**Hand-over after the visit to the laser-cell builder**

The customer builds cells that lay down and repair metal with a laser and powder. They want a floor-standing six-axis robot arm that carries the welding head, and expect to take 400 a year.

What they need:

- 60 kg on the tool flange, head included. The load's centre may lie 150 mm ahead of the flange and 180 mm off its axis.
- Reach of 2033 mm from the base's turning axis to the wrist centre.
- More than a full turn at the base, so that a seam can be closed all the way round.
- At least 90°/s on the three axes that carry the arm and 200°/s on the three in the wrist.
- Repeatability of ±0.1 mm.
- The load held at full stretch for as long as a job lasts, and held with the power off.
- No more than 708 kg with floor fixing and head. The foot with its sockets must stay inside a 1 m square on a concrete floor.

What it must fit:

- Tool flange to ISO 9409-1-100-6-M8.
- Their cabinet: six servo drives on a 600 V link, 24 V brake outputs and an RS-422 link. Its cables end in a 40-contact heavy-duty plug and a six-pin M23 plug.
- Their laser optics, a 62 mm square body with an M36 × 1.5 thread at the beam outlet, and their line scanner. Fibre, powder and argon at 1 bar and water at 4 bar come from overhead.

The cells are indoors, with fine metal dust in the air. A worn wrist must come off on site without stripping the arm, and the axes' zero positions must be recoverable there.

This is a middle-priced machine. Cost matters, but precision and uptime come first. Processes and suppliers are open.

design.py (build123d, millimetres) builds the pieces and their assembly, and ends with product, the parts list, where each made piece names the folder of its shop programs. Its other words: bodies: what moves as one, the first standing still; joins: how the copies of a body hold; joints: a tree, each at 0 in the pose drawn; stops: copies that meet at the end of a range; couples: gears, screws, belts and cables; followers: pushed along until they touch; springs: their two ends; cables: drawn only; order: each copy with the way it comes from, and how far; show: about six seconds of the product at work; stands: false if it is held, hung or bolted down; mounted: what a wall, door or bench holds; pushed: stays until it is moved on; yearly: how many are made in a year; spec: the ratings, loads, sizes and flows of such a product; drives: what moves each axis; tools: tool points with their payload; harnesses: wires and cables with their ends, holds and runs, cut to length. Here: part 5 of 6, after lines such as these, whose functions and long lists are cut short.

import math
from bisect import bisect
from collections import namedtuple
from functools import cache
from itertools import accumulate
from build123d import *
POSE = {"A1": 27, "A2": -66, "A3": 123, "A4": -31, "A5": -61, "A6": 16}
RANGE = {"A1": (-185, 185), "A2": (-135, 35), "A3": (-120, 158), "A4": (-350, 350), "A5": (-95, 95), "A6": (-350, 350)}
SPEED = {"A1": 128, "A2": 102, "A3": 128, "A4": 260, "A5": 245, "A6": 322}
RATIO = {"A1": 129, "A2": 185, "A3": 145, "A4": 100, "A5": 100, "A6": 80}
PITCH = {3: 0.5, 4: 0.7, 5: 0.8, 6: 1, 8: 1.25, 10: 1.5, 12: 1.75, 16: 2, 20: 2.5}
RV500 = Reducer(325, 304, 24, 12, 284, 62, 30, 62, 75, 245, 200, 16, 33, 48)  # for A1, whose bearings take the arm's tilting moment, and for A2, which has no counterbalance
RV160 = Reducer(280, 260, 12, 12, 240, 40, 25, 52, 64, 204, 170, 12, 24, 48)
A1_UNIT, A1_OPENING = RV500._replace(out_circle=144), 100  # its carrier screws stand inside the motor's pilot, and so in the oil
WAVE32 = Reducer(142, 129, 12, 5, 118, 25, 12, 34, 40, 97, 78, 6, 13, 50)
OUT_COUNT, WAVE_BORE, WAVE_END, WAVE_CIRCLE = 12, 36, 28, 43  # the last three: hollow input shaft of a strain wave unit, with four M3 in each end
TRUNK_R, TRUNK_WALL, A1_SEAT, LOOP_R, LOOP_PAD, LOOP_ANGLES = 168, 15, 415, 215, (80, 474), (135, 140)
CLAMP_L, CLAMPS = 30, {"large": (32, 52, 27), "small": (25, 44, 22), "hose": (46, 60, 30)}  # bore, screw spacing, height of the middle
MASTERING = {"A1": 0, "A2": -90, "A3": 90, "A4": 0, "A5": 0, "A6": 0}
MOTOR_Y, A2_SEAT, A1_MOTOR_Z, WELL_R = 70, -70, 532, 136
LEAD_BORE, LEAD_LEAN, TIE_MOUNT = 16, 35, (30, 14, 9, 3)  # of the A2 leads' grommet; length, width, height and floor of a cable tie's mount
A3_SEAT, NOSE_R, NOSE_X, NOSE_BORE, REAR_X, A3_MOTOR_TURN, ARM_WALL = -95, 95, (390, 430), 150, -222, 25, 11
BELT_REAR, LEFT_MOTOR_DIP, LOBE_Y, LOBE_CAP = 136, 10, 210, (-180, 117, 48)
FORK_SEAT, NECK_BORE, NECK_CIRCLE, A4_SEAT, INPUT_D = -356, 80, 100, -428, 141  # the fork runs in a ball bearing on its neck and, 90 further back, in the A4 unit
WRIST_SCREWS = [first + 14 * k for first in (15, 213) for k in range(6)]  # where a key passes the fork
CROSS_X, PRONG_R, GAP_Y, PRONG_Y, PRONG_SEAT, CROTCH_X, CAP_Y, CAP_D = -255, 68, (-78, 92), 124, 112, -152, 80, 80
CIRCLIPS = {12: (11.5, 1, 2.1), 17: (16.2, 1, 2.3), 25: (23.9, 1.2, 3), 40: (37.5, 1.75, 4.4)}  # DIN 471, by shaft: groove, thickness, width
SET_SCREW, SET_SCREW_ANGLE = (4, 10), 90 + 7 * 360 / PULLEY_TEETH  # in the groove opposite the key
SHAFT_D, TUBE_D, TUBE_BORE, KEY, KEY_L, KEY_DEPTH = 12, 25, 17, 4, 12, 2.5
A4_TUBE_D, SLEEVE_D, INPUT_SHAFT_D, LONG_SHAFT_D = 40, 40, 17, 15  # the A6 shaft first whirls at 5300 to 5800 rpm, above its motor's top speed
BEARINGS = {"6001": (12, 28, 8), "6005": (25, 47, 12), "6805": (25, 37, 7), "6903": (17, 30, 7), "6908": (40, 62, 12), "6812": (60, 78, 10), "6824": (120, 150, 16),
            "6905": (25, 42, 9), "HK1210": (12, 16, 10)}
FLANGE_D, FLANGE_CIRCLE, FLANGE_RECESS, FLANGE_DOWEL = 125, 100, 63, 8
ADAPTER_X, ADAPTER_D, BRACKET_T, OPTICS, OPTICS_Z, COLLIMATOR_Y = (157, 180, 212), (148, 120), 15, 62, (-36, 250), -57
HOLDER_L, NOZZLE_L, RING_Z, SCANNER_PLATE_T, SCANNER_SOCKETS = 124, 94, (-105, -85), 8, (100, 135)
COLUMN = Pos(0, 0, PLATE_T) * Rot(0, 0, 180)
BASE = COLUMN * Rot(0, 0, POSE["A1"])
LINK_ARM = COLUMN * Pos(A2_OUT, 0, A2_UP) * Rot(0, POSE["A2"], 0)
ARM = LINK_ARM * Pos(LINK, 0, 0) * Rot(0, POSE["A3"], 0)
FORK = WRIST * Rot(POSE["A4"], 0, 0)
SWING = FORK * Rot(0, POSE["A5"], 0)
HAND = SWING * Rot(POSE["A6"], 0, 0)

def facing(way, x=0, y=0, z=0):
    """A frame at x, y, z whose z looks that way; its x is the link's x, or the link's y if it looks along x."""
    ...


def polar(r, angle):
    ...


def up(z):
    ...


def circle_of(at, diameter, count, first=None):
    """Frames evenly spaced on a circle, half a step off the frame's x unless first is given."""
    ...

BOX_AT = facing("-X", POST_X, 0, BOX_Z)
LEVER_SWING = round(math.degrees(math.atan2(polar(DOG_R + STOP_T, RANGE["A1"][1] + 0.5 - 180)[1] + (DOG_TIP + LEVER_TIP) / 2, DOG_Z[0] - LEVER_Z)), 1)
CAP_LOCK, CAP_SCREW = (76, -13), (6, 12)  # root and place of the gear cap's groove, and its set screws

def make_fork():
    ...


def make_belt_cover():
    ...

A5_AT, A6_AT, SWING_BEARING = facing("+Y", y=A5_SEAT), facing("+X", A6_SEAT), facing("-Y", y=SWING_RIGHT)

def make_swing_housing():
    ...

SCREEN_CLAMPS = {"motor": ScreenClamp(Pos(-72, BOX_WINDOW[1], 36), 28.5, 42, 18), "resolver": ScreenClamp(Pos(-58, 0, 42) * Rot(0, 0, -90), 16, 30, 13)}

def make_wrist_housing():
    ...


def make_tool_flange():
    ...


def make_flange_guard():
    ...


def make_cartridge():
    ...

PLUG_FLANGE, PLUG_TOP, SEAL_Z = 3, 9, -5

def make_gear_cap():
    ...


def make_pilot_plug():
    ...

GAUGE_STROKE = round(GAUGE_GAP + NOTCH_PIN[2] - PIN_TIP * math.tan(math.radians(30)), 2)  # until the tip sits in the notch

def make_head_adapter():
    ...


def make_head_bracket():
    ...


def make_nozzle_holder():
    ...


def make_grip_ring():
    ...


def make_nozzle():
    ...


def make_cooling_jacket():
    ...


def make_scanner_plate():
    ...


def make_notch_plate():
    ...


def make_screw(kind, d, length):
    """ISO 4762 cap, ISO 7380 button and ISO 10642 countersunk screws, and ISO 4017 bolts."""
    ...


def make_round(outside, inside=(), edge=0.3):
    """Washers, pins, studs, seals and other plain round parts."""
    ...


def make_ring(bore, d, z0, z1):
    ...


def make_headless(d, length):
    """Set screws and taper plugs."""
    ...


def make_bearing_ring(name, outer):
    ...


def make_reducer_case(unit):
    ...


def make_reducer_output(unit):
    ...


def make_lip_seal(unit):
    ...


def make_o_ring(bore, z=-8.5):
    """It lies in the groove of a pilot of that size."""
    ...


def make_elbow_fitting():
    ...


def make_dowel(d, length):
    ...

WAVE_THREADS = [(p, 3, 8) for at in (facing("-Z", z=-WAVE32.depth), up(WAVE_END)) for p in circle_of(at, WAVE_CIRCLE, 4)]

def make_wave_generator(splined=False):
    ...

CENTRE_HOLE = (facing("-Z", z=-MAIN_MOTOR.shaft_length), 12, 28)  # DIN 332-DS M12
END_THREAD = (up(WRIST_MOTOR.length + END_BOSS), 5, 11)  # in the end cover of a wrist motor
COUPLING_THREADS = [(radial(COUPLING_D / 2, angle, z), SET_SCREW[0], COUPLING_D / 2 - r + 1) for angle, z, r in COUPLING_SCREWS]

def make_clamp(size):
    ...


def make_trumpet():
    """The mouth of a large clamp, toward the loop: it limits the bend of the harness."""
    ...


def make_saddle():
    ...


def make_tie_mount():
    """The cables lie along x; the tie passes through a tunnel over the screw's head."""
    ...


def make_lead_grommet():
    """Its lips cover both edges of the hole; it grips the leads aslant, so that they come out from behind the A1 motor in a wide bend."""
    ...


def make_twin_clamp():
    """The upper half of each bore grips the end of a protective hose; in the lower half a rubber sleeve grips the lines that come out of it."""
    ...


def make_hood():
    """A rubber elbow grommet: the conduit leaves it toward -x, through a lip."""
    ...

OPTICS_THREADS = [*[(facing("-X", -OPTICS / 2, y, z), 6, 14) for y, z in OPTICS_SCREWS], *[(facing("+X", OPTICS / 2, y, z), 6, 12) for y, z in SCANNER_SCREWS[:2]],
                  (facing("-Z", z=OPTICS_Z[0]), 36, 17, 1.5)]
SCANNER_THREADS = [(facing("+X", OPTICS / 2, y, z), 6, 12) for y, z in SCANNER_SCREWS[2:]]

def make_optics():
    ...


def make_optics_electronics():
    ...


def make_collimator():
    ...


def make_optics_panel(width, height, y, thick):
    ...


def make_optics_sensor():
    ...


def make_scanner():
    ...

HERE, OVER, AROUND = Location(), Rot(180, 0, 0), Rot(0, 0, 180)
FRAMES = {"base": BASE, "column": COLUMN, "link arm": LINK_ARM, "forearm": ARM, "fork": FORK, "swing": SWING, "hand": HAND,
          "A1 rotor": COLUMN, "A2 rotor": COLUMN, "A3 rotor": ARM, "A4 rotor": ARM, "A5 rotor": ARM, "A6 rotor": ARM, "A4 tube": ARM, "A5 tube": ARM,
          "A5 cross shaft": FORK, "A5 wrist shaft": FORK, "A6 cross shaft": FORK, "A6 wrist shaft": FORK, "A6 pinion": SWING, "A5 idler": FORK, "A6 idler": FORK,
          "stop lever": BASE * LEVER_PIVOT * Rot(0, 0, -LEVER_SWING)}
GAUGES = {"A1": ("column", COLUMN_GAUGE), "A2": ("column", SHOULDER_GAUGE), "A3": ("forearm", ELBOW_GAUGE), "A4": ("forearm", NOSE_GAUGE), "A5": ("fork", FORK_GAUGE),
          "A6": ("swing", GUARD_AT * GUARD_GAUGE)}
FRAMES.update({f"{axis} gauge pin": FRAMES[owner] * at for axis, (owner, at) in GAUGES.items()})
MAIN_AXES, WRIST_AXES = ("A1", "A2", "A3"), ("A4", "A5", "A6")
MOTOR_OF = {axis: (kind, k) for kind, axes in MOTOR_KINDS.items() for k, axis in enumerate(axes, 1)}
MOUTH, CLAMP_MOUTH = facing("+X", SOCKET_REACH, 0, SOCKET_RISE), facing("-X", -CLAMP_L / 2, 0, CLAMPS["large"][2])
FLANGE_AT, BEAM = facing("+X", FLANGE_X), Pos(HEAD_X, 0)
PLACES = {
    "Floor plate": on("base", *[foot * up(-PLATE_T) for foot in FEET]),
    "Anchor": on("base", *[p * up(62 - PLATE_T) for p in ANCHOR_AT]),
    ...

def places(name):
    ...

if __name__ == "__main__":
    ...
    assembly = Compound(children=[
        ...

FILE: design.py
        *[place * make_bearing_ring("6005", False) for place in places("Cartridge bearing inner")],  # Cartridge bearing inner
        *[place * make_bearing_ring("6001", True) for place in places("Cap bearing outer")],  # Cap bearing outer
        *[place * make_bearing_ring("6001", False) for place in places("Cap bearing inner")],  # Cap bearing inner
        *[place * make_bearing_ring("6812", True) for place in places("Swing bearing outer")],  # Swing bearing outer
        *[place * make_bearing_ring("6812", False) for place in places("Swing bearing inner")],  # Swing bearing inner
        *[place * make_ring(SHAFT_D + 0.07, BEARINGS["HK1210"][1], -BEARINGS["HK1210"][2], 0) for place in places("Needle bearing")],  # Needle bearing
        *[place * make_cartridge() for place in places("Cartridge")],  # Cartridge
        *[place * make_screw("ISO10642", 4, 12) for place in places("Cartridge screw")],  # Cartridge screw
        *[place * make_wrist_housing() for place in places("Wrist housing")],  # Wrist housing
        *[place * make_screw("ISO4762", 6, 60) for place in places("Wrist bolt")],  # Wrist bolt
        *[place * make_fork() for place in places("Fork")],  # Fork
        *[place * make_belt_cover() for place in places("Belt cover")],  # Belt cover
        *[place * make_screw("ISO4762", 4, 16) for place in places("Belt cover screw")],  # Belt cover screw
        *[place * make_gear_cap() for place in places("Gear cap")],  # Gear cap
        *[place * make_o_ring(CAP_D, SEAL_Z) for place in places("Cap O-ring")],  # Cap O-ring
        *[place * make_headless(*CAP_SCREW) for place in places("Cap screw")],  # Cap screw
        *[place * make_pilot_plug() for place in places("Pilot plug")],  # Pilot plug
        *[place * make_o_ring(WAVE32.bore, SEAL_Z) for place in places("Plug O-ring")],  # Plug O-ring
        *[place * make_notch_plate() for place in places("Notch plate")],  # Notch plate
        *[place * make_screw("ISO4762", 4, 10) for place in places("Notch plate screw")],  # Notch plate screw
        *[place * make_swing_housing() for place in places("Swing housing")],  # Swing housing
        *[place * make_reducer_case(WAVE32) for place in places("Wrist reducer case")],  # Wrist reducer case
        *[place * make_reducer_output(WAVE32) for place in places("Wrist reducer output")],  # Wrist reducer output
        *[place * make_wave_generator(True) for place in places("A4 wave generator")],  # A4 wave generator
        *[place * make_wave_generator() for place in places("Wave generator")],  # Wave generator
        *[place * make_reducer_case(WAVE32) for place in places("A6 reducer case")],  # A6 reducer case
        *[place * make_reducer_output(WAVE32) for place in places("A6 reducer output")],  # A6 reducer output
        *[place * make_wave_generator() for place in places("A6 wave generator")],  # A6 wave generator
        *[place * make_lip_seal(WAVE32) for place in places("Wrist lip seal")],  # Wrist lip seal
        *[place * make_o_ring(WAVE32.body) for place in places("Wrist O-ring")],  # Wrist O-ring
        *[place * make_screw("ISO4762", 5, 25) for place in places("Wrist case screw")],  # Wrist case screw
        *[place * make_screw("ISO4762", 6, 25) for place in places("Wrist output screw")],  # Wrist output screw
        *[place * make_screw("ISO4762", 6, 35) for place in places("Prong screw")],  # Prong screw
        *[place * make_flange_guard() for place in places("Flange guard")],  # Flange guard
        *[place * make_headless(*SET_SCREW) for place in places("Guard screw")],  # Guard screw
        *[place * make_tool_flange() for place in places("Tool flange")],  # Tool flange
        *[place * make_dowel(FLANGE_DOWEL, 20) for place in places("Flange dowel")],  # Flange dowel
        *[place * make_head_adapter() for place in places("Head adapter")],  # Head adapter
        *[place * make_screw("ISO4762", 8, 35) for place in places("Adapter screw")],  # Adapter screw
        *[place * make_head_bracket() for place in places("Head bracket")],  # Head bracket
        *[place * make_dowel(6, 16) for place in places("Bracket dowel")],  # Bracket dowel
        *[place * make_screw("ISO4762", 6, 20) for place in places("Bracket screw")],  # Bracket screw
        *[place * make_twin_clamp() for place in places("Twin clamp")],  # Twin clamp
        *[place * make_screw("ISO4762", 8, 50) for place in places("Twin clamp screw")],  # Twin clamp screw
        *[place * make_optics() for place in places("Optics body")],  # Optics body
        *[place * make_optics_electronics() for place in places("Optics electronics")],  # Optics electronics
        *[place * make_optics_panel(70, 76, OPTICS / 2, 14) for place in places("Optics bezel")],  # Optics bezel
        *[place * make_optics_panel(44, 50, OPTICS / 2 + 14, 1.5) for place in places("Optics display")],  # Optics display
        *[place * make_collimator() for place in places("Optics collimator")],  # Optics collimator
        *[place * make_round(((30, OPTICS_Z[1], 345), (38, 345, 362), (22, 362, 430)), edge=1.5) for place in places("Optics camera")],  # Optics camera
        *[place * make_optics_sensor() for place in places("Optics sensor")],  # Optics sensor
        *[place * make_screw("ISO4762", 6, 25) for place in places("Optics screw")],  # Optics screw
        *[place * make_nozzle_holder() for place in places("Nozzle holder")],  # Nozzle holder
        *[place * make_grip_ring() for place in places("Grip ring")],  # Grip ring
        *[place * make_nozzle() for place in places("Nozzle")],  # Nozzle
        *[place * make_cooling_jacket() for place in places("Cooling jacket")],  # Cooling jacket
        *[place * make_elbow_fitting() for place in places("Elbow fitting")],  # Elbow fitting
        *[place * make_round(((5, -5, 0), (10, 0, 20), (8, 20, 30)), ((2.5, -5, 30),)) for place in places("Powder fitting")],  # Powder fitting
        *[place * make_scanner_plate() for place in places("Scanner plate")],  # Scanner plate
        *[place * make_dowel(4, 16) for place in places("Scanner dowel")],  # Scanner dowel
        *[place * make_scanner() for place in places("Line scanner")],  # Line scanner
        *[place * make_screw("ISO4762", 6, 16) for place in places("Scanner screw")],  # Scanner screw
        *[place * make_clamp("large") for place in places("Large clamp")],  # Large clamp
        *[place * make_trumpet() for place in places("Trumpet")],  # Trumpet
        *[place * make_screw("ISO4762", 6, 65) for place in places("Large clamp screw")],  # Large clamp screw
        *[place * make_clamp("small") for place in places("Small clamp")],  # Small clamp
        *[place * make_screw("ISO4762", 6, 55) for place in places("Small clamp screw")],  # Small clamp screw
        *[place * make_clamp("hose") for place in places("Hose clamp")],  # Hose clamp
        *[place * make_screw("ISO4762", 6, 70) for place in places("Hose clamp screw")],  # Hose clamp screw
        *[place * make_saddle() for place in places("Saddle")],  # Saddle
        *[place * make_screw("ISO4762", 6, 12) for place in places("Saddle screw")],  # Saddle screw
        *[place * make_tie_mount() for place in places("Tie mount")],  # Tie mount
        *[place * make_screw("ISO7380", 5, 12) for place in places("Tie mount screw")],  # Tie mount screw
        *[place * make_lead_grommet() for place in places("Lead grommet")],  # Lead grommet
        *[place * make_round(((43, -14, 0), (56, 0, 16)), ((CLAMPS["small"][0], -14, 16),), 1) for place in places("Conduit grip")],  # Conduit grip
        *[place * make_hood() for place in places("Conduit hood")],  # Conduit hood
        *[place * make_round(((LOBE_CAP[2] + 1, -8, 0), (56, 0, 3)), ((LOBE_CAP[2] - 5, -8, 0), (0, 0, 3)), 0.8) for place in places("Inspection plug")],  # Inspection plug
    ])


# ======== The product ========
ORANGE, BLACK, GREY = "#e8701e paint", "#1c1c20 paint", "#a8a8a4 paint"
MAIN_SERVO = "AC servo motor, flange 192, 600 V, 20 N m, 55 N m peak, 3200 rpm, with 24 V holding brake 43 N m, resolver and oil-tight shaft seal"
SHOULDER_SERVO = "AC servo motor, flange 192, 600 V, 26 N m, 70 N m peak, 3200 rpm, with 24 V holding brake 43 N m, resolver and oil-tight shaft seal"
WRIST_SERVO = "AC servo motor, flange 126, 600 V, 3.7 N m, 11 N m peak, 4500 rpm, with 24 V holding brake 13 N m and resolver"
LASER_OPTICS = "laser processing optics with collimator, camera and monitor"
REDUCERS = {**{axis: "cycloidal reducer 500 with main bearings, 4900 N m" for axis in ("A1", "A2")},
            "A3": "cycloidal reducer 160 with main bearings, 1568 N m",
            **{axis: f"strain wave reducer, high-torque hollow unit 32 with crossed roller bearing, {mean} N m mean" for axis, mean in (("A4", 281), ("A6", 217))}}


def point(at, x=0, y=0, z=0):
    return [round(v, 3) for v in (at * Pos(x, y, z)).position]


def direction(at, x=0, y=0, z=1):
    return [round(v, 7) for v in (at * Pos(x, y, z)).position - at.position]


def thread(at, d, depth, pitch=0, male=False):
    return {"male": male, "d": d, "pitch": pitch or PITCH[d], "from": point(at), "to": point(at, z=-depth)}


def stud(d, length, pitch=0):
    return thread(HERE, d, length, pitch, True)


def made(material, finish, threads=()):
    return {"material": material, "finish": finish, **({"threads": threads} if threads else {})}


def bought(name, grams, finish="grey steel", material="steel", threads=()):
    return {"bought": name, "grams": grams, **made(material, finish, threads)}


def reducer(axis, grams, unit=None):
    holes = [thread(p, unit.out_screw, unit.out_thread) for p in circle_of(up(unit.out_z), unit.out_circle, OUT_COUNT)] if unit else ()
    return bought(f"{REDUCERS[axis]}, {RATIO[axis]} to 1", grams, threads=holes)


def circlip(shaft, grams):
    groove, thick, _ = CIRCLIPS[shaft]
    return {**bought(f"shaft circlip DIN 471 {shaft} x {thick}, groove {groove} x {thick + 0.1:g}", grams, "blackened steel", "spring steel"), "flexible": True}


PIECES = {
    "Floor plate": made("mild steel S235", "#8f9088 paint"),
    "Anchor": {"bought": "ROD M20x62"},
    "Washer": {"bought": "ISO7089 M20"},
    "Anchor nut": {"bought": "ISO4032 M20"},
    "Locating pin": {"bought": "ISO2338 16x45"},
    "Base": made("ductile iron", ORANGE),
    "Base bolt": {"bought": "ISO4017 M20x60"},
    "Earth bolt washer": bought("serrated lock washer DIN6798 A M8", 0.8, "zinc steel"),
    "Earth bolt": {"bought": "ISO4017 M8x12"},  # for the cell's own 16 mm2 bonding conductor
    "Stop lever": made("wear steel 450 HB", "blackened steel"),
    "Stop pin": made("alloy steel 42CrMo4", "blackened steel"),
    "Stop dog": made("structural steel S355", "blackened steel"),
    "Dog dowel": {"bought": "ISO2338 12x30"},
    "Dog screw": {"bought": "ISO4762 M12x50"},  # grade 12.9: the bending dog pulls with 60 of its 82 kN
    "Lower shroud": made("structural steel S355", BLACK),
    "Notched shroud": made("structural steel S355", BLACK),
    "Shroud strap": made("structural steel S355", "zinc steel"),
    "Strap screw": {"bought": "ISO7380 M4x6"},
    "Upper shroud": made("structural steel S355", BLACK),
    "Lower shroud screw": {"bought": "ISO7380 M6x10", "finish": "blackened steel"},
    "Upper shroud screw": {"bought": "ISO7380 M6x10", "finish": "zinc steel"},
    "Connector box": made("aluminium A356", GREY),
    "Box grommet": bought("slit oval cable grommet, 32 mm in a 76 x 56 opening", 55, "black rubber", "rubber NBR"),
    "Box potting": bought("soft two-part polyurethane potting resin", 20, "black rubber", "rubber"),
    "Box screw": {"bought": "ISO4762 M8x20"},
    "Partition": made("aluminium 5052-H32", "aluminium"),
    "Partition screw": {"bought": "ISO4762 M5x12"},
    "Motor screen clamp": bought("two-part EMC screen clamp with wire mesh liner, tinned, 28 mm", 80, "aluminium", "aluminium"),
    "Motor screen screw": {"bought": "ISO4762 M5x45"},
    "Resolver screen clamp": bought("two-part EMC screen clamp with wire mesh liner, tinned, 16 mm", 50, "aluminium", "aluminium"),
    "Resolver screen screw": {"bought": "ISO4762 M5x35"},
    "Earth rail": bought("earth terminal rail, 8 screw terminals to 10 mm2", 75, "nickel", "brass"),
    "Earth lock washer": bought("serrated lock washer DIN6798 A M5", 0.3, "zinc steel"),
    "Earth screw": {"bought": "ISO4762 M5x16"},
    "Lid earth screw": {"bought": "ISO4762 M5x8"},
    "Converter board": made("FR4", "green plastic"),
    "Board screw": {"bought": "ISO4762 M3x8"},
    "Box gasket": made("rubber NBR", "black rubber"),
    "Box lid": made("aluminium 5052-H32", GREY),
    "Lid screw": {"bought": "ISO4762 M5x16"},
    "Cover gasket": made("rubber NBR", "black rubber"),
    "Converter cover": made("aluminium 5052-H32", GREY),
    "Converter cover screw": {"bought": "ISO4762 M4x10"},
    "Motor socket": bought("heavy-duty bulkhead connector 16 B, 40 crimp contacts and earth, 500 V 16 A", 320, GREY, "aluminium"),
    "Motor socket screw": {"bought": "ISO4762 M4x8"},
    "Data socket": bought("M23 flange socket, 6 pins", 45, "nickel", "brass"),
    "Data socket screw": {"bought": "ISO4762 M3x8"},
    "Column": made("ductile iron", ORANGE),
    "Bumper": made("aluminium 6061-T6", BLACK),
    "Bumper screw": {"bought": "ISO4762 M6x20", "finish": "blackened steel"},
    "Link arm": made("ductile iron", ORANGE),
    "Hub cover": made("aluminium 5052-H32", ORANGE),
    "Hub cover screw": {"bought": "ISO4762 M5x10"},
    "Forearm": made("aluminium A356", ORANGE),
    "Buffer": bought("polyurethane stop buffer 36 x 25, 92 Shore A, with M8 stud", 45, "black rubber", "steel", [stud(8, 12)]),
    "Wrist buffer": bought("polyurethane buffer 20 x 13, 95 Shore A", 5, "black rubber", "TPU"),
    "Oil plug": bought("screw plug DIN908 M16x1.5 with seal", 20, ORANGE, "steel", [stud(16, 12, 1.5)]),
    "Small plug": bought("screw plug DIN908 M10x1 with seal", 7, "#8a4418 paint", "steel", [stud(10, 8, 1)]),
    "Filler plug": bought("taper screw plug DIN906 M10x1", 4, "zinc steel", "steel", [stud(10, 8, 1)]),
    "Gauge cartridge": made("stainless steel 303", "bright steel", [thread(up(-3), 10, 6, 1, True)]),
    "Gauge cap": made("stainless steel 303", "bright steel"),
    "Gauge spring": made("stainless steel 304", "bright steel"),
    "Gauge pin": made("stainless steel 420", "bright steel"),
    "Short gauge pin": made("stainless steel 420", "bright steel"),
    "Gauge clip": {"bought": "DIN6799 3.2"},
    "Gauge holder": made("aluminium 6061-T6", "aluminium"),
    "Gauge holder screw": {"bought": "ISO4762 M5x20"},
    "Notch post": made("steel C45", "blackened steel"),
    "Notch pin": made("stainless steel 420", "bright steel"),
    "A1 reducer case": reducer("A1", 18000),
    "A1 reducer output": reducer("A1", 38000, A1_UNIT),
    "A1 input gear": reducer("A1", 1000),
    "A2 reducer case": reducer("A2", 18000),
    "A2 reducer output": reducer("A2", 38000, RV500),
    "A2 input gear": reducer("A2", 1000),
    "A3 reducer case": reducer("A3", 10400),
    "A3 reducer output": reducer("A3", 15000, RV160),
    "A3 input gear": reducer("A3", 1200),
    "Gear screw": {"bought": "ISO4762 M12x45"},
    "Main lip seal": bought("rotary shaft seal 245 x 257 x 8, FKM", 60, "black rubber", "rubber FKM"),
    "Main O-ring": bought("O-ring 280 x 2, NBR", 4, "black rubber", "rubber NBR"),
    "Elbow lip seal": bought("rotary shaft seal 204 x 216 x 8, FKM", 50, "black rubber", "rubber FKM"),
    "Elbow O-ring": bought("O-ring 236 x 2, NBR", 3, "black rubber", "rubber NBR"),
    "Motor O-ring": bought("O-ring 174 x 3, NBR", 5, "black rubber", "rubber NBR"),
    "Main case screw": {"bought": "ISO4762 M12x50"},
    "Main carrier screw": {"bought": "ISO4762 M16x50"},
    "Elbow carrier screw": {"bought": "ISO4762 M12x45"},
    "Main motor housing": bought(MAIN_SERVO, 6500, "#26262a paint", "aluminium"),
    "Main motor stator": bought(MAIN_SERVO, 7500, "copper"),
    "Main motor brake": bought(MAIN_SERVO, 2300),
    "Main motor resolver": bought(MAIN_SERVO, 120),
    "Main motor seal": bought(MAIN_SERVO, 15, "black rubber", "rubber FKM"),
    "Main motor rotor": bought(MAIN_SERVO, 5400, threads=[thread(*CENTRE_HOLE)]),
    "Main motor socket": bought(MAIN_SERVO, 70, "#26262a paint", "zinc", [thread(MOUTH, 23, 10, 1, True)]),
    "Shoulder motor housing": bought(SHOULDER_SERVO, 5400, "#26262a paint", "aluminium"),
    "Shoulder motor stator": bought(SHOULDER_SERVO, 10000, "copper"),
    "Shoulder motor brake": bought(SHOULDER_SERVO, 3100),
    "Shoulder motor resolver": bought(SHOULDER_SERVO, 120),
    "Shoulder motor seal": bought(SHOULDER_SERVO, 15, "black rubber", "rubber FKM"),
    "Shoulder motor rotor": bought(SHOULDER_SERVO, 7000, threads=[thread(*CENTRE_HOLE)]),
    "Shoulder motor socket": bought(SHOULDER_SERVO, 70, "#26262a paint", "zinc", [thread(MOUTH, 23, 10, 1, True)]),
    "Main motor plug": bought("M23 cable plug, screened", 110, "#dcd8c8 paint", "brass", [thread(HERE, 23, 10, 1)]),
    "Main motor screw": {"bought": "ISO4762 M12x35"},
    "Wrist motor housing": bought(WRIST_SERVO, 2700, "#26262a paint", "aluminium", [thread(*END_THREAD)]),
    "Wrist motor stator": bought(WRIST_SERVO, 2400, "copper"),
    "Wrist motor brake": bought(WRIST_SERVO, 900),
    "Wrist motor resolver": bought(WRIST_SERVO, 120),
    "Wrist motor rotor": bought(WRIST_SERVO, 1800),
    "Wrist motor socket": bought(WRIST_SERVO, 40, "#26262a paint", "zinc", [thread(MOUTH, 17, 10, 1, True)]),
    "Wrist motor plug": bought("M17 cable plug, screened", 55, "#dcd8c8 paint", "brass", [thread(HERE, 17, 10, 1)]),
    "Wrist motor screw": {"bought": "ISO4762 M8x25"},
    "Belt motor washer": bought("thick washer DIN7349 6.4 x 17 x 3", 4.6, "zinc steel"),
    "Belt motor screw": {"bought": "ISO4762 M6x30"},
    "Motor pulley": made("steel C45", "blackened steel"),
    "Hub pulley": made("steel C45", "blackened steel"),
    "Tube pulley": made("steel C45", "blackened steel"),
    "Shaft pulley": made("steel C45", "blackened steel"),
    "Idler pulley": made("steel C45", "blackened steel"),
    "Idler bearing outer": bought("ball bearing 6905-2RS C3, 25 x 42 x 9", 27),
    "Idler bearing inner": bought("ball bearing 6905-2RS C3, 25 x 42 x 9", 15),
    "Idler circlip": {**bought("bore circlip DIN 472 42 x 1.75, groove 44.5 x 1.85", 5.4, "blackened steel", "spring steel"), "flexible": True},
    "Eccentric": made("steel C45", "blackened steel"),
    "Eccentric screw": {"bought": "ISO4762 M6x30"},
    "Set screw": {"bought": "ISO4026 M4x10"},
    "Rear belt": {**bought("timing belt 8M, 12 wide, 480 long, 60 teeth", 30, "black rubber", "rubber"), "flexible": True},
    "Wrist belt": {**bought("timing belt 8M, 12 wide, 720 long, 90 teeth", 45, "black rubber", "rubber"), "flexible": True},
    "Coupling": bought("rigid keyed shaft coupling, bores 19 and 12", 420, threads=[thread(*t) for t in COUPLING_THREADS]),
    "A4 tube": made("steel C45", "blackened steel"),
    "A5 tube": made("steel C45", "blackened steel"),
    "A6 shaft": made("steel C45", "blackened steel"),
    "Input housing": made("aluminium 6061-T6", "aluminium"),
    "Neck screw": {"bought": "ISO4762 M8x50"},
    "Input sleeve": made("steel C45", "bright steel"),
    "Spline bush": made("alloy steel 42CrMo4", "blackened steel"),
    "Input shaft": made("steel C45", "bright steel"),
    "Cross shaft": made("steel C45", "bright steel"),
    "Hollow shaft": made("steel C45", "blackened steel"),
    "Key": bought("parallel key DIN6885 A 4 x 4 x 12", 1.4),
    "Large tube mitre": bought("hardened and ground spiral mitre gear, module 2, 36 teeth, right hand, bore 40", 190),
    "Large shaft mitre": bought("hardened and ground spiral mitre gear, module 2, 36 teeth, left hand, bore 12", 330),
    "Small shaft mitre": bought("hardened and ground spiral mitre gear, module 2, 24 teeth, right hand, bore 20", 90),
    "Small mitre": bought("hardened and ground spiral mitre gear, module 2, 24 teeth, left hand, bore 20", 90),
    "Small shim": bought("shim ring DIN988 20 x 28 x 0.5", 1.2),
    "Sleeve shim": bought("shim ring DIN988 40 x 50 x 1", 5.5),
    "Cross shaft shim": bought("shim ring DIN988 12 x 18 x 1", 1.1),
    "Sleeve circlip": circlip(SLEEVE_D, 6),
    "Input circlip": circlip(INPUT_SHAFT_D, 0.8),
    "Hollow shaft circlip": circlip(TUBE_D, 1.9),
    "Cross shaft circlip": circlip(SHAFT_D, 0.5),
    "Sleeve seal": bought("rotary shaft seal 40 x 68 x 7, FKM", 26, "black rubber", "rubber FKM"),
    "Input seal": bought("rotary shaft seal 17 x 32 x 7, FKM", 7, "black rubber", "rubber FKM"),
    "Cartridge seal": bought("rotary shaft seal 25 x 52 x 7, FKM", 18, "black rubber", "rubber FKM"),
    "Needle seal": bought("rotary shaft seal 12 x 16 x 3, FKM", 0.5, "black rubber", "rubber FKM"),
    "Swing seal": bought("rotary shaft seal 60 x 80 x 8, FKM", 28, "black rubber", "rubber FKM"),
    "Pinion shaft": made("steel C45", "blackened steel"),
    "Input hub": made("steel C45", "blackened steel"),
    "Wave screw": {"bought": "ISO4762 M3x10"},
    "A4 tube bearing outer": bought("ball bearing 6908-2RS C3, 40 x 62 x 12", 75),
    "A4 tube bearing inner": bought("ball bearing 6908-2RS C3, 40 x 62 x 12", 37),
    "Bearing retainer": made("structural steel S355", "blackened steel"),
    "Retainer screw": {"bought": "ISO4762 M4x12"},
    "A5 tube bearing outer": bought("ball bearing 6805-2RS C3, 25 x 37 x 7", 14),
    "A5 tube bearing inner": bought("ball bearing 6805-2RS C3, 25 x 37 x 7", 8),
    "Neck bearing outer": bought("ball bearing 6824-2RS, 120 x 150 x 16", 370),
    "Neck bearing inner": bought("ball bearing 6824-2RS, 120 x 150 x 16", 200),
    "Sleeve bearing outer": bought("ball bearing 6908 C3, 40 x 62 x 12", 75),
    "Sleeve bearing inner": bought("ball bearing 6908 C3, 40 x 62 x 12", 37),
    "Input bearing outer": bought("ball bearing 6903 C3, 17 x 30 x 7", 12),
    "Input bearing inner": bought("ball bearing 6903 C3, 17 x 30 x 7", 6),
    "Cartridge bearing outer": bought("ball bearing 6005 C3, 25 x 47 x 12", 52),
    "Cartridge bearing inner": bought("ball bearing 6005 C3, 25 x 47 x 12", 28),
    "Cap bearing outer": bought("ball bearing 6001 C3, 12 x 28 x 8", 15),
    "Cap bearing inner": bought("ball bearing 6001 C3, 12 x 28 x 8", 7),
    "Swing bearing outer": bought("ball bearing 6812-2RS, 60 x 78 x 10", 68),
    "Swing bearing inner": bought("ball bearing 6812-2RS, 60 x 78 x 10", 36),
    "Needle bearing": bought("drawn cup needle bearing HK1210", 5),
    "Cartridge": made("steel C45", "blackened steel"),
    "Cartridge screw": {"bought": "ISO10642 M4x12"},
    "Wrist housing": made("aluminium 6061-T6", ORANGE),
    "Wrist bolt": {"bought": "ISO4762 M6x60", "finish": "blackened steel"},
    "Fork": made("aluminium A356", ORANGE),
    "Belt cover": made("aluminium A356", ORANGE),
    "Belt cover screw": {"bought": "ISO4762 M4x16", "finish": ORANGE},
    "Gear cap": made("aluminium 6061-T6", ORANGE),
    "Cap O-ring": bought("O-ring 76 x 2, NBR", 1, "black rubber", "rubber NBR"),
    "Cap screw": {"bought": "ISO4026 M6x12"},
    "Pilot plug": made("aluminium 6061-T6", ORANGE),
    "Plug O-ring": bought("O-ring 46 x 2, NBR", 0.6, "black rubber", "rubber NBR"),
    "Notch plate": made("stainless steel 304", "bright steel"),
    "Notch plate screw": {"bought": "ISO4762 M4x10"},
    "Swing housing": made("aluminium A356", ORANGE),
    "Wrist reducer case": {**reducer("A4", 1900), "finish": ORANGE},
    "Wrist reducer output": reducer("A4", 1700, WAVE32),
    "A4 wave generator": reducer("A4", 480),
    "Wave generator": {**reducer("A4", 480), "threads": [thread(*t) for t in WAVE_THREADS]},
    "A6 reducer case": {**reducer("A6", 1900), "finish": ORANGE},
    "A6 reducer output": reducer("A6", 1700, WAVE32),
    "A6 wave generator": {**reducer("A6", 480), "threads": [thread(*t) for t in WAVE_THREADS]},

    "Wrist lip seal": bought("rotary shaft seal 97 x 109 x 8, FKM", 22, "black rubber", "rubber FKM"),
    "Wrist O-ring": bought("O-ring 114 x 2, NBR", 1.5, "black rubber", "rubber NBR"),
    "Wrist case screw": {"bought": "ISO4762 M5x25", "finish": ORANGE},
    "Wrist output screw": {"bought": "ISO4762 M6x25"},
    "Prong screw": {"bought": "ISO4762 M6x35", "finish": ORANGE},
    "Flange guard": made("aluminium 6061-T6", BLACK),
    "Guard screw": {"bought": "ISO4026 M4x10"},
    "Tool flange": made("alloy steel 42CrMo4", "nickel"),
    "Flange dowel": {"bought": "ISO2338 8x20"},
    "Head adapter": made("aluminium 6061-T6", "aluminium"),
    "Adapter screw": {"bought": "ISO4762 M8x35"},
    "Head bracket": made("aluminium 6061-T6", "aluminium"),
    "Bracket dowel": {"bought": "ISO2338 6x16"},
    "Bracket screw": {"bought": "ISO4762 M6x20"},
    "Twin clamp": bought("twin hose clamp DIN 3015-3 22 mm, with cover plate and reducing sleeves of 19 and 16 mm", 75, "black plastic", "PA6"),
    "Twin clamp screw": {"bought": "ISO4762 M8x50"},
    "Optics body": bought(LASER_OPTICS, 3200, "#c8641e paint", "aluminium", [thread(*t) for t in OPTICS_THREADS]),
    "Optics electronics": bought(LASER_OPTICS, 600, "#dc8c28 paint", "aluminium"),
    "Optics bezel": bought(LASER_OPTICS, 110, "aluminium", "aluminium"),
    "Optics display": bought(LASER_OPTICS, 10, "#2a6478 plastic", "glass"),
    "Optics collimator": bought(LASER_OPTICS, 900, "aluminium", "aluminium"),
    "Optics camera": bought(LASER_OPTICS, 260, "aluminium", "aluminium"),
    "Optics sensor": bought(LASER_OPTICS, 320, BLACK, "aluminium"),
    "Optics screw": {"bought": "ISO4762 M6x25"},
    "Nozzle holder": made("aluminium 6061-T6", "aluminium", [thread(up(14), 36, 11, 1.5, True), thread(facing("-Z", z=-HOLDER_L), 24, 18, 1.5)]),
    "Grip ring": made("aluminium 6061-T6", "#5a5c66 paint"),
    "Nozzle": made("copper", "copper", [thread(up(14), 24, 11, 1.5, True)]),
    "Cooling jacket": made("copper", "copper"),
    "Elbow fitting": bought("swivel elbow fitting M5 for 6 mm hose, with seal ring", 12, "nickel", "brass", [stud(5, 4.5)]),
    "Powder fitting": bought("brass hose fitting M5 for 6 mm hose", 14, "brass", "brass", [stud(5, 5)]),
    "Scanner plate": made("aluminium 6061-T6", "aluminium"),
    "Scanner dowel": {"bought": "ISO2338 4x16"},
    "Line scanner": bought("laser line scanner with housing, 24 V", 1400, "#d8dcc8 paint", "aluminium", [thread(*t) for t in SCANNER_THREADS]),
    "Scanner screw": {"bought": "ISO4762 M6x16"},
    "Large clamp": bought("two-part cable clamp with trumpet, 32 mm", 60, "black plastic", "PA6"),
    "Trumpet": bought("two-part cable clamp with trumpet, 32 mm", 20, "black plastic", "PA6"),
    "Large clamp screw": {"bought": "ISO4762 M6x65"},
    "Small clamp": bought("two-part cable clamp, 25 mm", 45, "black plastic", "PA6"),
    "Small clamp screw": {"bought": "ISO4762 M6x55"},
    "Hose clamp": bought("two-part hose clamp, 46 mm", 70, "black plastic", "PA6"),
    "Hose clamp screw": {"bought": "ISO4762 M6x70"},
    "Saddle": bought("conduit saddle clip, 25 mm", 28, "zinc steel"),
    "Saddle screw": {"bought": "ISO4762 M6x12"},
    "Tie mount": bought("heavy-duty screw mount for cable ties to 8 mm, M5", 3, "black plastic", "PA6"),
    "Tie mount screw": {"bought": "ISO7380 M5x12"},
    "Lead grommet": bought("slit slanted cable grip grommet, 16 mm in a 36 mm hole, for a 15 mm wall", 22, "black rubber", "rubber NBR"),
    "Conduit grip": bought("slit conduit grip grommet, 25 mm in a 42 mm hole", 40, "black rubber", "rubber NBR"),
    "Conduit hood": bought("slit elbow grommet for a 58 mm hole", 60, "black rubber", "rubber NBR"),
    "Inspection plug": bought("blind rubber plug for a 48 mm hole", 14, "black rubber", "rubber NBR"),
}


def copies(name, first=1, last=0):
    return [f"{name}-{k}" for k in range(first, (last or len(PLACES[name])) + 1)]


def place_of(copy):
    name, _, number = copy.rpartition("-")
    return PLACES[name][int(number) - 1][1]


def put(what, travel=80, like=None):
    """A step along the z of the first copy, or of the copy named by like; a negative travel comes from the other side."""
    what = what if isinstance(what, list) else copies(what) if what in PLACES else [what]
    return {"put": what, "from": direction(place_of(like or what[0]), z=math.copysign(1, travel)), "travel": abs(travel)}


def each(names, travel=40):
    return [put(name, travel) for name in names]


def led(copy, *moves):
    """A step of several moves, in the copy's own frame, from its place outward."""
    return {"put": [copy], "path": [direction(place_of(copy), *move) for move in moves]}


def group(name, steps, travel, like):
    return [{"group": name, "steps": steps}, put(f"@{name}", travel, like)]


def bearing(name, k=1):
    return [f"{name} bearing outer-{k}", f"{name} bearing inner-{k}"]


def motor(kind, k):
    parts = ("housing", "stator", "brake", "resolver", "rotor", *["seal"] * (kind != "Wrist"))
    return [f"{kind} motor {part}-{k}" for part in parts] + copies(f"{kind} motor socket", 2 * k - 1, 2 * k)


def four(name, k):
    return put(copies(name, 4 * k - 3, 4 * k), 300)


def main_motor(k, travel):
    """The input gear goes in, and comes out, on the motor's shaft."""
    parts = motor(*MOTOR_OF[f"A{k}"])
    steps = [{"put": parts}, put(f"A{k} input gear-1", -70), put(f"Gear screw-{k}", 140)]
    return [put(f"Motor O-ring-{k}", travel), *group(f"A{k} motor", steps, travel, parts[0]), four("Main motor screw", k)]


def wrist_motor(k, hub, set_screw, travel=120, *more):
    steps = [{"put": motor("Wrist", k)}, put(hub, -60, f"Wrist motor housing-{k}"), put(set_screw, 30), *more]
    return group(f"A{k + 3} motor", steps, travel, f"Wrist motor housing-{k}")


def belt_motor(k):
    """It goes in with its belt slack, is drawn outward until the belt is taut, and is then clamped."""
    return [*wrist_motor(k, f"Motor pulley-{k}", f"Set screw-{k}"), four("Belt motor washer", k), four("Belt motor screw", k)]


def gauge_pin_of(k):
    return f"Gauge pin-{k}" if k < 6 else "Short gauge pin-1"


def gauge(k):
    pin = [{"put": [gauge_pin_of(k)]}, led(f"Gauge clip-{k}", (-10, 0, 0)), put(f"Gauge spring-{k}", -45)]
    steps = [{"put": [f"Gauge cartridge-{k}"]}, *group(f"gauge pin {k}", pin, 50, gauge_pin_of(k)), put(f"Gauge cap-{k}", 15)]
    return group(f"gauge {k}", steps, 40, f"Gauge cartridge-{k}")


def held_gauge(k, n):
    """The holder is shifted until the pin finds its notch at the measured angle, and its screws are then sealed."""
    screws = copies("Gauge holder screw", 2 * n - 1, 2 * n)
    return [*group(f"gauge holder {n}", [{"put": [f"Gauge holder-{n}"]}, *gauge(k)], 60, screws[0]), put(screws, 60)]


def tie_mounts(*numbers):
    return each([f"{name}-{k}" for k in numbers for name in ("Tie mount", "Tie mount screw")], 20)


def stretched(ring):
    return {"put": [ring], "in_place": "opened"}  # stretched over its pilot


def sealed(parts, kind, k):
    return [{"put": parts}, put(f"{kind} lip seal-{k}", 40), stretched(f"{kind} O-ring-{k}")]


def cycloidal(axis, kind, k):
    parts = [f"{axis} reducer case-1", f"{axis} reducer output-1"]
    return group(f"{axis} reducer", sealed(parts, kind, k), 260, parts[0])


def wave_parts(k):
    """Case, output and wave generator of the wrist's first, second or third reducer."""
    case = [f"Wrist reducer case-{k}", f"Wrist reducer output-{k}"] if k < 3 else ["A6 reducer case-1", "A6 reducer output-1"]
    return [*case, ("A4 wave generator-1", "Wave generator-1", "A6 wave generator-1")[k - 1]]


def strain_wave(k, *more):
    parts = wave_parts(k)
    return [*group(f"A{k + 3} reducer", [*sealed(parts, "Wrist", k), *more], 120, parts[0]), put(copies("Wrist case screw", 12 * k - 11, 12 * k), 60)]


def cartridge(k):
    shaft = [{"put": [f"Hollow shaft-{k}"]}, *each([f"Needle bearing-{k}", f"Needle seal-{k}"], 20), *each([f"Small shim-{k + 2}", f"Small mitre-{k}"], -30), put(bearing("Cartridge", 2 * k - 1), 90)]
    steps = [{"put": [f"Cartridge-{k}"]}, *group(f"hollow shaft {k}", shaft, -90, f"Hollow shaft-{k}"), put(bearing("Cartridge", 2 * k), 50),
             *each([f"Hollow shaft circlip-{k}", f"Cartridge seal-{k}"])]
    return [*group(f"cartridge {k}", steps, 140, f"Cartridge-{k}"), put(copies("Cartridge screw", 4 * k - 3, 4 * k), 60)]


def belt_stage(k, pulleys):
    """The pulley with the inner rim, the slack belt, the pulley with the outer rim, and last the idler that tensions it."""
    idler = [{"put": [f"Idler pulley-{k}"]}, put(bearing("Idler", k), 30), put(f"Idler circlip-{k}", 30), put(f"Eccentric-{k}", -30)]
    return [*[led(key, (5, 0, 0), (0, 0, 60)) for key in copies("Key", 2 * k + 1, 2 * k + 2)], put(pulleys[1], -60), put(f"Set screw-{2 * k + 3}", (21, 30)[k - 1]),
            put(f"Wrist belt-{k}", 60, pulleys[0]), put(pulleys[0], 60), put(f"Set screw-{2 * k + 2}", 30), *group(f"idler {k}", idler, 60, f"Eccentric-{k}"), put(f"Eccentric screw-{k}")]


# Every screw goes in with medium thread lock. Carrier faces with their screws, cartridges, the input housing and covers get liquid gasket.
# The cycloidal reducers and the wrist's two mitre chambers are filled with oil to two thirds, the rest being their air cushion; splines are greased. None of these is drawn
# Each gear shaft gets its first bearing on the bench and slides into its housing with it; the second is pressed on by its inner ring, with the shaft backed.
INPUT_SHAFT_STEPS = [{"put": ["Input shaft-1"]}, *each(["Small shim-1", "Small shaft mitre-1"], -30), put(bearing("Input"))]
SLEEVE_STEPS = [{"put": ["Input sleeve-1"]}, *each(["Sleeve shim-1", "Large tube mitre-1"], -30), put(bearing("Sleeve"), 110), *group("input shaft", INPUT_SHAFT_STEPS, -120, "Input shaft-1"),
                put(bearing("Input", 2), 60), *each(["Input circlip-1", "Input seal-1", "Spline bush-1"], 60)]
INPUT_STEPS = [{"put": ["Input housing-1"]}, put("Notch pin-4", 20), *group("sleeve", SLEEVE_STEPS, -110, "Input sleeve-1"), put(bearing("Sleeve", 2)),
               *each(["Sleeve circlip-1", "Sleeve seal-1"], 70)]
CAP_STEPS = [{"put": ["Cross shaft-1"]}, *each(["Large shaft mitre-1", "Cross shaft shim-1"], 50), put(bearing("Cap"), -30), put("Cross shaft circlip-1", -20), put("Gear cap-1", 30),
             stretched("Cap O-ring-1")]
HUB_STEPS = [{"put": ["Cross shaft-2"]}, put("Input hub-1", 40), put("Cross shaft circlip-2", -40)]
SWING_STEPS = [{"put": ["Swing housing-1"]}, put(bearing("Swing"), -30), *each(["Swing seal-1", "Notch pin-5"], 20), put("Wrist buffer", 20), *strain_wave(2),
               *strain_wave(3, *group("pinion", [{"put": ["Pinion shaft-1"]}, *each(["Small shim-2", "Small shaft mitre-2"], -30)], -60, "Pinion shaft-1"),
                            *[led(screw, (0, 0, 14), (*polar(30, 90 * k + 45), 0)) for k, screw in enumerate(copies("Wave screw", 1, 4))]),
               put("Flange guard-1"), *each(copies("Guard screw")), *group("flange", [{"put": ["Tool flange-1"]}, put("Notch pin-6", 20)], 80, "Tool flange-1"),
               put(copies("Wrist output screw", 13)), put("Small plug-3", 40)]
WRIST_STEPS = [{"put": ["Fork-1"]}, put("Filler plug-2", 30), put(bearing("Neck"), -40), *group("input", INPUT_STEPS, 120, "Input housing-1"), put("Neck screw", 120), *strain_wave(1),
               put("Wrist housing-1", -150), put(copies("Wrist output screw", 1, 12)), *cartridge(1), *group("gear cap", CAP_STEPS, 280, "Gear cap-1"), *each(copies("Cap screw")),
               *group("swing", SWING_STEPS, 200, "Tool flange-1"), *cartridge(2), *group("hub", HUB_STEPS, 280, "Input hub-1"), put(copies("Wave screw", 5), 60),
               *group("pilot plug", [{"put": ["Pilot plug-1"]}, stretched("Plug O-ring-1")], 80, "Pilot plug-1"), put("Prong screw"), put("Stop pin-2"),
               *belt_stage(1, copies("Tube pulley", 2)), *belt_stage(2, copies("Shaft pulley")),
               put("Belt cover-1"), put("Belt cover screw"), *each(copies("Small plug", 1, 2)), put("Notch plate-1"), put("Notch plate screw"), *held_gauge(5, 3), *gauge(6)]
FOREARM_STEPS = [{"put": ["Forearm-1"]}, *tie_mounts(1), *cycloidal("A3", "Elbow", 1), put(copies("Main case screw", 2 * RV500.count + 1)), *main_motor(3, 220),
                 put(bearing("A4 tube"), -160), put("Bearing retainer-1", 160), put("Retainer screw", 160), put("A4 tube-1", 640),
                 *group("hub pulley", [{"put": ["Hub pulley-1"]}, put(bearing("A5 tube"), 40)], -160, "Hub pulley-1"), put("A5 tube-1", 660),
                 *each(["Oil plug-4", *copies("Small plug", 4, 5), "Saddle-1"]), put("Saddle screw"), *held_gauge(3, 2),
                 *each(copies("Buffer", 3, 4), 100), put("Hose clamp-1"), put("Hose clamp screw")]
A6_SHAFT_STEPS = [*group("A6 shaft", [{"put": ["A6 shaft-1"]}, led("Key-2", (20, 0, 0))], 40, "A6 shaft-1"), put("Set screw-9", 30)]
HEAD_STEPS = [{"put": [f"Optics {part}-1" for part in ("body", "electronics", "bezel", "display", "collimator", "camera", "sensor")]},
              put(copies("Bracket dowel", 3), 20), put(copies("Scanner dowel", 1, 2), 20),
              *group("holder", [{"put": ["Nozzle holder-1"]}, put("Grip ring-1", -120), put("Elbow fitting-3", 20)], -40, "Nozzle holder-1"),
              *group("nozzle", [{"put": ["Nozzle-1"]}, put("Cooling jacket-1", 50)], -40, "Nozzle-1"), *each([*copies("Powder fitting"), *copies("Elbow fitting", 1, 2)], 20)]
LID_STEPS = [{"put": ["Box lid-1"]}, put("Motor socket-1"), put("Motor socket screw"), put("Data socket-1"), put("Data socket screw"), *each(["Earth lock washer-3", "Lid earth screw-1"], 20)]
COLUMN_STEPS = [{"put": ["Column-1"]}, put(["Large clamp-2", "Trumpet-2"]), put(copies("Large clamp screw", 3)), put("Dog dowel-1"), put("Stop dog-1", 80, "Dog dowel-1"), put("Dog screw", 120)]
# The notched half stays behind the connector box; the other three halves come off sideways.
NOTCHED_STEPS = [{"put": ["Notched shroud-1"]}, *[led(strap, (-30, 0, 0)) for strap in copies("Shroud strap")], *each(["Strap screw-1", "Strap screw-4"], 20)]
SHROUD_STEPS = [led("Lower shroud-1", (0, 0, 32), (0, 400, 0)), *each([*copies("Lower shroud screw", 1, 3), *copies("Strap screw", 2, 3)], 20),
                {**led("Upper shroud-2", (0, -400, 0)), "turn": {"at": point(COLUMN), "axis": direction(COLUMN), "angle": 180}},  # slid round behind the notch post
                led("Upper shroud-1", (0, 400, 0)), *each(copies("Upper shroud screw"), 20)]
# The floor plates are bolted to the base first, and are then the template through which the anchors' holes are drilled.
# Each cable, screen and hose clamp and the saddle is drawn closed, as one piece; their caps go on once the harness lies in them
ORDER = [{"put": copies("Floor plate")}, put("Locating pin"), put("Base-1"), put(copies("Washer", 10)), put("Base bolt"), put("Anchor"), put(copies("Washer", 1, 9)), put("Anchor nut"),
         *each(["Oil plug-1", "Earth bolt washer-1", "Earth bolt-1"], 80), put(["Large clamp-1", "Trumpet-1"], 400), put(copies("Large clamp screw", 1, 2), 400),
         *[led(buffer, (0, 0, 14), (120, 0, 0)) for buffer in copies("Buffer", 5)], put("Stop lever-1", 120), put("Stop pin-1", 120),
         *cycloidal("A1", "Main", 1), put(copies("Main case screw", 1, RV500.count)), *group("shroud", NOTCHED_STEPS, 520, "Notched shroud-1"), *each(copies("Lower shroud screw", 4), 20),
         *each(["Notch post-1", "Notch pin-1"]), *group("column", COLUMN_STEPS, 240, "Column-1"),
         put(copies("Main carrier screw", 1, 12), 560), *main_motor(1, 560), put("Filler plug-1", 560),
         *cycloidal("A2", "Main", 2), put(copies("Main case screw", RV500.count + 1, 2 * RV500.count)), *each(copies("Oil plug", 2, 3), 120), *main_motor(2, 240),
         *each([*copies("Buffer", 1, 2), "Bumper-1"], 100), put("Bumper screw"), *gauge(1), *held_gauge(2, 1),
         *group("link arm", [{"put": ["Link arm-1"]}, *each(copies("Notch pin", 2, 3), 20)], 260, "Hub cover-1"), put(copies("Main carrier screw", 13), 160),
         *group("forearm", FOREARM_STEPS, -160, "Hub cover-1"), put("Elbow carrier screw", 160), put("Hub cover"), put("Hub cover screw"),
         {"put": ["Rear belt-1"], "in_place": "threaded"},  # both rear belts are folded, led in by the motors' openings and laid round their pulleys
         led("Key-1", (5, 0, 0), (0, 0, -120)), put("Tube pulley-1", -120), led("Set screw-3", (0, 0, BELT_REAR - 22), (0, -120, 0)), {"put": ["Rear belt-2"], "in_place": "threaded"},
         *belt_motor(1), *belt_motor(2), *tie_mounts(2), *wrist_motor(3, "Coupling-1", "Set screw-8", 780, *A6_SHAFT_STEPS), four("Wrist motor screw", 1), put("Inspection plug-1"),
         *group("wrist", WRIST_STEPS, 200, "Wrist housing-1"), *[led(f"Wrist bolt-{k}", (0, 0, 74), (*polar(150, a), 0)) for k, a in enumerate(WRIST_SCREWS, 1)], *gauge(4),
         *group("box", [{"put": ["Connector box-1"]}, put("Box grommet-1", -30)], 80, "Connector box-1"), put("Box screw", 140),
         *each(["Partition-1", "Partition screw", *[f"{kind} screen {part}" for kind in ("Motor", "Resolver") for part in ("clamp", "screw")]], 140),
         put("Earth rail-1", 140), put(copies("Earth lock washer", 1, 2), 140), put("Earth screw", 140), put("Converter board-1", 140), put("Board screw", 140),
         *[step for k in (1, 2, 3) for step in (put(f"Small clamp-{k}"), put(copies("Small clamp screw", 2 * k - 1, 2 * k)))],
         led("Main motor plug-1", (0, 0, 14), (0, 36, 0), (0, 0, -500)), *each(copies("Main motor plug", 2), 20), put("Wrist motor plug-1", 20),
         led("Wrist motor plug-2", (0, 0, 60), (0, 220, 0)), *each(copies("Wrist motor plug", 3), 20),
         *each(["Conduit grip-1", "Conduit hood-1", "Lead grommet-1"]),  # the plugs pass the bare holes one by one; the grommets are slit, and close round the harness afterwards
         {"put": ["Box potting-1"], "in_place": "poured"},
         put("Box gasket-1"), *group("lid", LID_STEPS, 80, "Box lid-1"), put("Lid screw"),
         put("Cover gasket-1"), put("Converter cover-1"), put("Converter cover screw"),  # the screws squeeze both flat gaskets by a fifth; drawn as cut
         *SHROUD_STEPS, put("Flange dowel-1"), put("Head adapter-1"), put("Adapter screw"), put(copies("Bracket dowel", 1, 2)), put("Head bracket-1"), put("Bracket screw"),
         *tie_mounts(3, 4, 5), *group("head", HEAD_STEPS, 80, "Head bracket-1"), put("Optics screw", 40), *each(["Twin clamp-1", "Twin clamp screw-1"], 60),
         *group("scanner", [{"put": ["Line scanner-1"]}, *[led(dowel, (0, 0, 10), (0, 40, 0)) for dowel in copies("Scanner dowel", 3)],
                            led("Scanner plate-1", (0, 0, 10), (0, 60, 0)), put(copies("Scanner screw", 3), 30)], 60, "Scanner plate-1"), put(copies("Scanner screw", 1, 2))]

PRESSED = [*[(f"Locating pin-{k}", f"Floor plate-{k}") for k in (1, 2)], ("Flange dowel-1", "Tool flange-1"), ("Dog dowel-1", "Column-1"), ("Stop pin-1", "Base-1"), ("Stop pin-2", "Fork-1"),
           ("Main lip seal-1", "A1 reducer case-1"), ("Main lip seal-2", "A2 reducer case-1"), ("Elbow lip seal-1", "A3 reducer case-1"),
           *[(f"Wrist lip seal-{k}", wave_parts(k)[0]) for k in (1, 2, 3)], ("Hub pulley-1", "A4 tube-1"),
           ("A4 tube bearing outer-1", "Forearm-1"), ("A4 tube bearing inner-1", "A4 tube-1"), ("A5 tube bearing inner-1", "A5 tube-1"),
           ("Neck bearing inner-1", "Fork-1"), ("Sleeve seal-1", "Input housing-1"), *[(f"{name}-1", "Input sleeve-1") for name in ("Large tube mitre", "Input seal", "Spline bush")],
           ("Small shaft mitre-1", "Input shaft-1"), ("Large shaft mitre-1", "Cross shaft-1"),
           *[pair for k in (1, 2) for pair in (
               (f"Sleeve bearing inner-{k}", "Input sleeve-1"), (f"Input bearing inner-{k}", "Input shaft-1"), *zip(bearing("Idler", k), (f"Idler pulley-{k}", f"Eccentric-{k}")),
               *[(copy, f"Hollow shaft-{k}") for copy in (f"Needle bearing-{k}", f"Needle seal-{k}", f"Small mitre-{k}", *copies("Cartridge bearing inner", 2 * k - 1, 2 * k))],
               (f"Cartridge seal-{k}", f"Cartridge-{k}"))],
           ("Cap bearing outer-1", "Gear cap-1"), ("Cap bearing inner-1", "Cross shaft-1"),
           ("Swing bearing outer-1", "Swing housing-1"), ("Swing seal-1", "Swing housing-1"), ("Swing bearing inner-1", "Cartridge-2"), ("Cross shaft-2", "Input hub-1"),
           ("Small shaft mitre-2", "Pinion shaft-1"), ("Grip ring-1", "Nozzle holder-1"), ("Notch post-1", "Base-1"), *zip(copies("Gauge cap"), copies("Gauge cartridge")),
           *zip(copies("Notch pin"), ("Notch post-1", "Link arm-1", "Link arm-1", "Input housing-1", "Swing housing-1", "Tool flange-1")),
           *zip(copies("Bracket dowel") + copies("Scanner dowel"), ["Head adapter-1"] * 2 + ["Optics body-1"] * 4 + ["Line scanner-1"] * 2),
           *zip(copies("Key"), ("A5 tube-1", "A6 shaft-1", *copies("Hollow shaft"), *copies("Cross shaft"))),
           *[(f"{name}-1", "Forearm-1") for name in ("Conduit grip", "Conduit hood", "Inspection plug")], ("Box grommet-1", "Connector box-1"), ("Lead grommet-1", "Column-1")]
GLUED = [*[(buffer, "Swing housing-1") for buffer in copies("Wrist buffer")], *[(ring, "Input sleeve-1") for ring in copies("Input bearing outer")],
         ("A5 tube bearing outer-1", "Hub pulley-1"), ("Box potting-1", "Box grommet-1")]


def hinge(name, parent, child, at):
    travel = {"range": [end - POSE[name] for end in RANGE[name]]} if name in RANGE else {}
    return {"name": name, "type": "hinge", "on": parent, "moves": child, "at": point(at), "axis": direction(at), **travel}


# A shaft that runs through A4 or A5 is reckoned from the link beyond that axis: its motor makes up for that axis's turn
# Half a degree beyond the controller's limits, A1 (through its lever), A2, A3 and A5 meet buffers.
JOINTS = [hinge("A1", "base", "column", COLUMN * facing("-Z", z=A1_SEAT)), hinge("A2", "column", "link arm", LINK_ARM * facing("+Y", y=A2_SEAT)),
          hinge("A3", "link arm", "forearm", ARM * facing("+Y", y=A3_SEAT)), hinge("A4", "forearm", "fork", FORK * facing("+X", FORK_SEAT)),
          hinge("A5", "fork", "swing", SWING * A5_AT), hinge("A6", "swing", "hand", HAND * A6_AT),
          *[hinge(name, parent, name, place_of(copy)) for name, parent, copy in (
              ("A1 rotor", "column", "Main motor rotor-1"), ("A2 rotor", "column", "Shoulder motor rotor-1"), ("A3 rotor", "forearm", "Main motor rotor-2"),
              ("A4 rotor", "forearm", "Wrist motor rotor-1"), ("A5 rotor", "forearm", "Wrist motor rotor-2"), ("A6 rotor", "fork", "Wrist motor rotor-3"),
              ("A4 tube", "forearm", "A4 tube bearing inner-1"), ("A5 tube", "fork", "A5 tube bearing inner-1"),
              ("A5 cross shaft", "fork", "Cap bearing inner-1"), ("A5 wrist shaft", "fork", "Wave generator-1"),
              ("A6 cross shaft", "fork", "Cartridge bearing inner-1"), ("A6 wrist shaft", "swing", "Cartridge bearing inner-3"), ("A6 pinion", "swing", "A6 wave generator-1"),
              ("A6 idler", "fork", "Idler pulley-1"), ("A5 idler", "fork", "Idler pulley-2"))],
          {**hinge("stop lever", "base", "stop lever", place_of("Stop lever-1")), "range": [0, 2 * LEVER_SWING]},
          *[{**hinge(f"{axis} gauge pin", owner, f"{axis} gauge pin", FRAMES[owner] * at), "type": "slide", "range": [-GAUGE_STROKE, 0], "after": {axis: MASTERING[axis] - POSE[axis]}}
            for axis, (owner, at) in GAUGES.items()]]
STOPS = [*[{"joint": "stop lever", "at": at, "between": ["Stop lever-1", buffer]} for at, buffer in zip((0, 2 * LEVER_SWING), copies("Buffer", 5))],
         *[{"joint": f"A{k} gauge pin", "at": at, "between": pair} for k in range(1, 7)
           for at, pair in ((0, [f"Gauge clip-{k}", f"Gauge cap-{k}"]), (-GAUGE_STROKE, [gauge_pin_of(k), f"Notch pin-{k}"]))]]
COUPLES = [*[{"follows": f"{a} rotor", "drive": a, "ratio": RATIO[a], "between": [f"{a} input gear-1", f"{a} reducer output-1"], "unit": True} for a in MAIN_AXES],
           *[{"follows": shaft, "drive": a, "ratio": sign * RATIO[a], "between": [wave_parts(k)[2], wave_parts(k)[part]], "unit": True}
             for k, (a, shaft, part, sign) in enumerate((("A4", "A4 tube", 0, 1), ("A5", "A5 wrist shaft", 0, 1), ("A6", "A6 pinion", 1, -1)), 1)],
           {"follows": "A4 rotor", "drive": "A4 tube", "between": ["Motor pulley-1", "Hub pulley-1"], "belt": "Rear belt-1"},
           {"follows": "A5 cross shaft", "drive": "A5 wrist shaft", "between": ["Shaft pulley-1", "Shaft pulley-2"], "belt": "Wrist belt-2"},
           {"follows": "A5 tube", "drive": "A5 cross shaft", "ratio": -1, "between": ["Large tube mitre-1", "Large shaft mitre-1"]},
           {"follows": "A5 rotor", "drive": "A5 tube", "between": ["Motor pulley-2", "Tube pulley-1"], "belt": "Rear belt-2"},
           {"follows": "A6 wrist shaft", "drive": "A6 pinion", "ratio": -1, "between": ["Small mitre-2", "Small shaft mitre-2"]},
           {"follows": "A6 idler", "drive": "A6 wrist shaft", "between": ["Idler pulley-1", "Tube pulley-3"], "belt": "Wrist belt-1"},
           {"follows": "A5 idler", "drive": "A5 wrist shaft", "between": ["Idler pulley-2", "Shaft pulley-2"], "belt": "Wrist belt-2"},
           {"follows": "A6 cross shaft", "drive": "A6 wrist shaft", "between": ["Tube pulley-2", "Tube pulley-3"], "belt": "Wrist belt-1"},
           {"follows": "A6 rotor", "drive": "A6 cross shaft", "ratio": -1, "between": ["Small shaft mitre-1", "Small mitre-1"]}]
TORQUES = {"A1": (2100, 4500), "A2": (4000, 7000), "A3": (1500, 3900), "A4": (260, 430), "A5": (260, 430), "A6": (200, 395)}
DRIVES = [{"joint": a, "by": [f"{kind} motor housing-{k}", f"{kind} motor rotor-{k}"], "rated": TORQUES[a][0], "peak": TORQUES[a][1], "speed": SPEED[a], "brake": True,
           **({"with": "A4"} if a in ("A5", "A6") else {})}  # the motor of A6 turns with A5 too
          for a, (kind, k) in sorted(MOTOR_OF.items())]


# ======== Wiring. The cabinet is left out: the cables end at the two sockets of the connector box.
# Motor power: 400 V three-phase from the cabinet's six servo drives (600 V link), through the motor socket; A1 and A3 10.3 A and A2 13.4 A (30 A peak) on 2.5 mm2, A4 to A6 3.5 A (11 A peak) on 0.75 mm2.
# Brakes: 24 V from the drives' brake outputs, 1 A and 0.5 A, on two cores of each motor cable. The cabinet's stop circuit cuts the drives, and the brakes fall in.
# Converter board: 24 V, 0.5 A and an RS-422 link through the data socket; it feeds and reads the six resolvers and temperature sensors by 8 x 0.14 mm2 cables.
# Earth: the motor socket's leading earth contact, the six motors and the lid each have a terminal of the rail, which is screwed to bare metal of the box.
# Screens: all twelve are earthed in the box's two screen clamps and in the shells of their plugs; the box, the sockets' metal housings and the cabinet cables' screens lead them back to the drives.
# Head: fibre, powder, gas and water come from the cell overhead, and so do the scanner's lines and the 24 V, 1.5 A supply and Ethernet of the optics' electronics.
# The electronics feed and read the display, and through the monitor link the sensor and the camera behind it.
DATA_NETS = ("+24V", "GND", "TX+", "TX-", "RX+", "RX-")
COLOURS = ("white", "brown", "green", "yellow", "grey", "pink", "blue", "red")
FEEDS = {"Main": (2.5, 10.3, 1), "Shoulder": (2.5, 13.4, 1), "Wrist": (0.75, 3.5, 0.5)}  # section; current of the motor and of its brake
INSULATION = {2: "ETFE "}  # the cores of A2 run warmer than the others, and are insulated for 150 C
IN_BOX, HEAD, BOX_ENTRY = BASE * BOX_AT, HAND * BEAM, place_of("Box potting-1")


def resolver_nets(k):
    return "EXC+", "EXC-", f"COS{k}", "VMID", f"SIN{k}", "VMID", f"TEMP{k}", "GND"


def via(frame, *points):
    return [point(frame, *p) for p in points]


def round_trunk(*points):
    return [point(COLUMN, *polar(LOOP_R, angle), z) for angle, z in points]


def clamped(copy, size):
    return {"by": copy, "at": point(place_of(copy), z=CLAMPS[size][2]), "along": direction(place_of(copy), 1, 0, 0)}


def breakout(frame, at, along):
    return {"at": point(frame, *at), "along": direction(frame, *Vector(along).normalized())}


def tied(k, bundle):
    """On a tie mount, for a bundle so thick."""
    return {"tie": f"Tie mount-{k}", **breakout(place_of(f"Tie mount-{k}"), (0, 0, TIE_MOUNT[2] + bundle / 2), (1, 0, 0))}


def screened(kind):
    copy = f"{kind.capitalize()} screen clamp-1"
    return {"by": copy, **breakout(place_of(copy), (0, 0, SCREEN_CLAMPS[kind].middle), (1, 0, 0))}


def cable_end(copy, by, at, **more):
    return {"on": copy, "by": by, "at": point(at), "out": direction(at), **more}
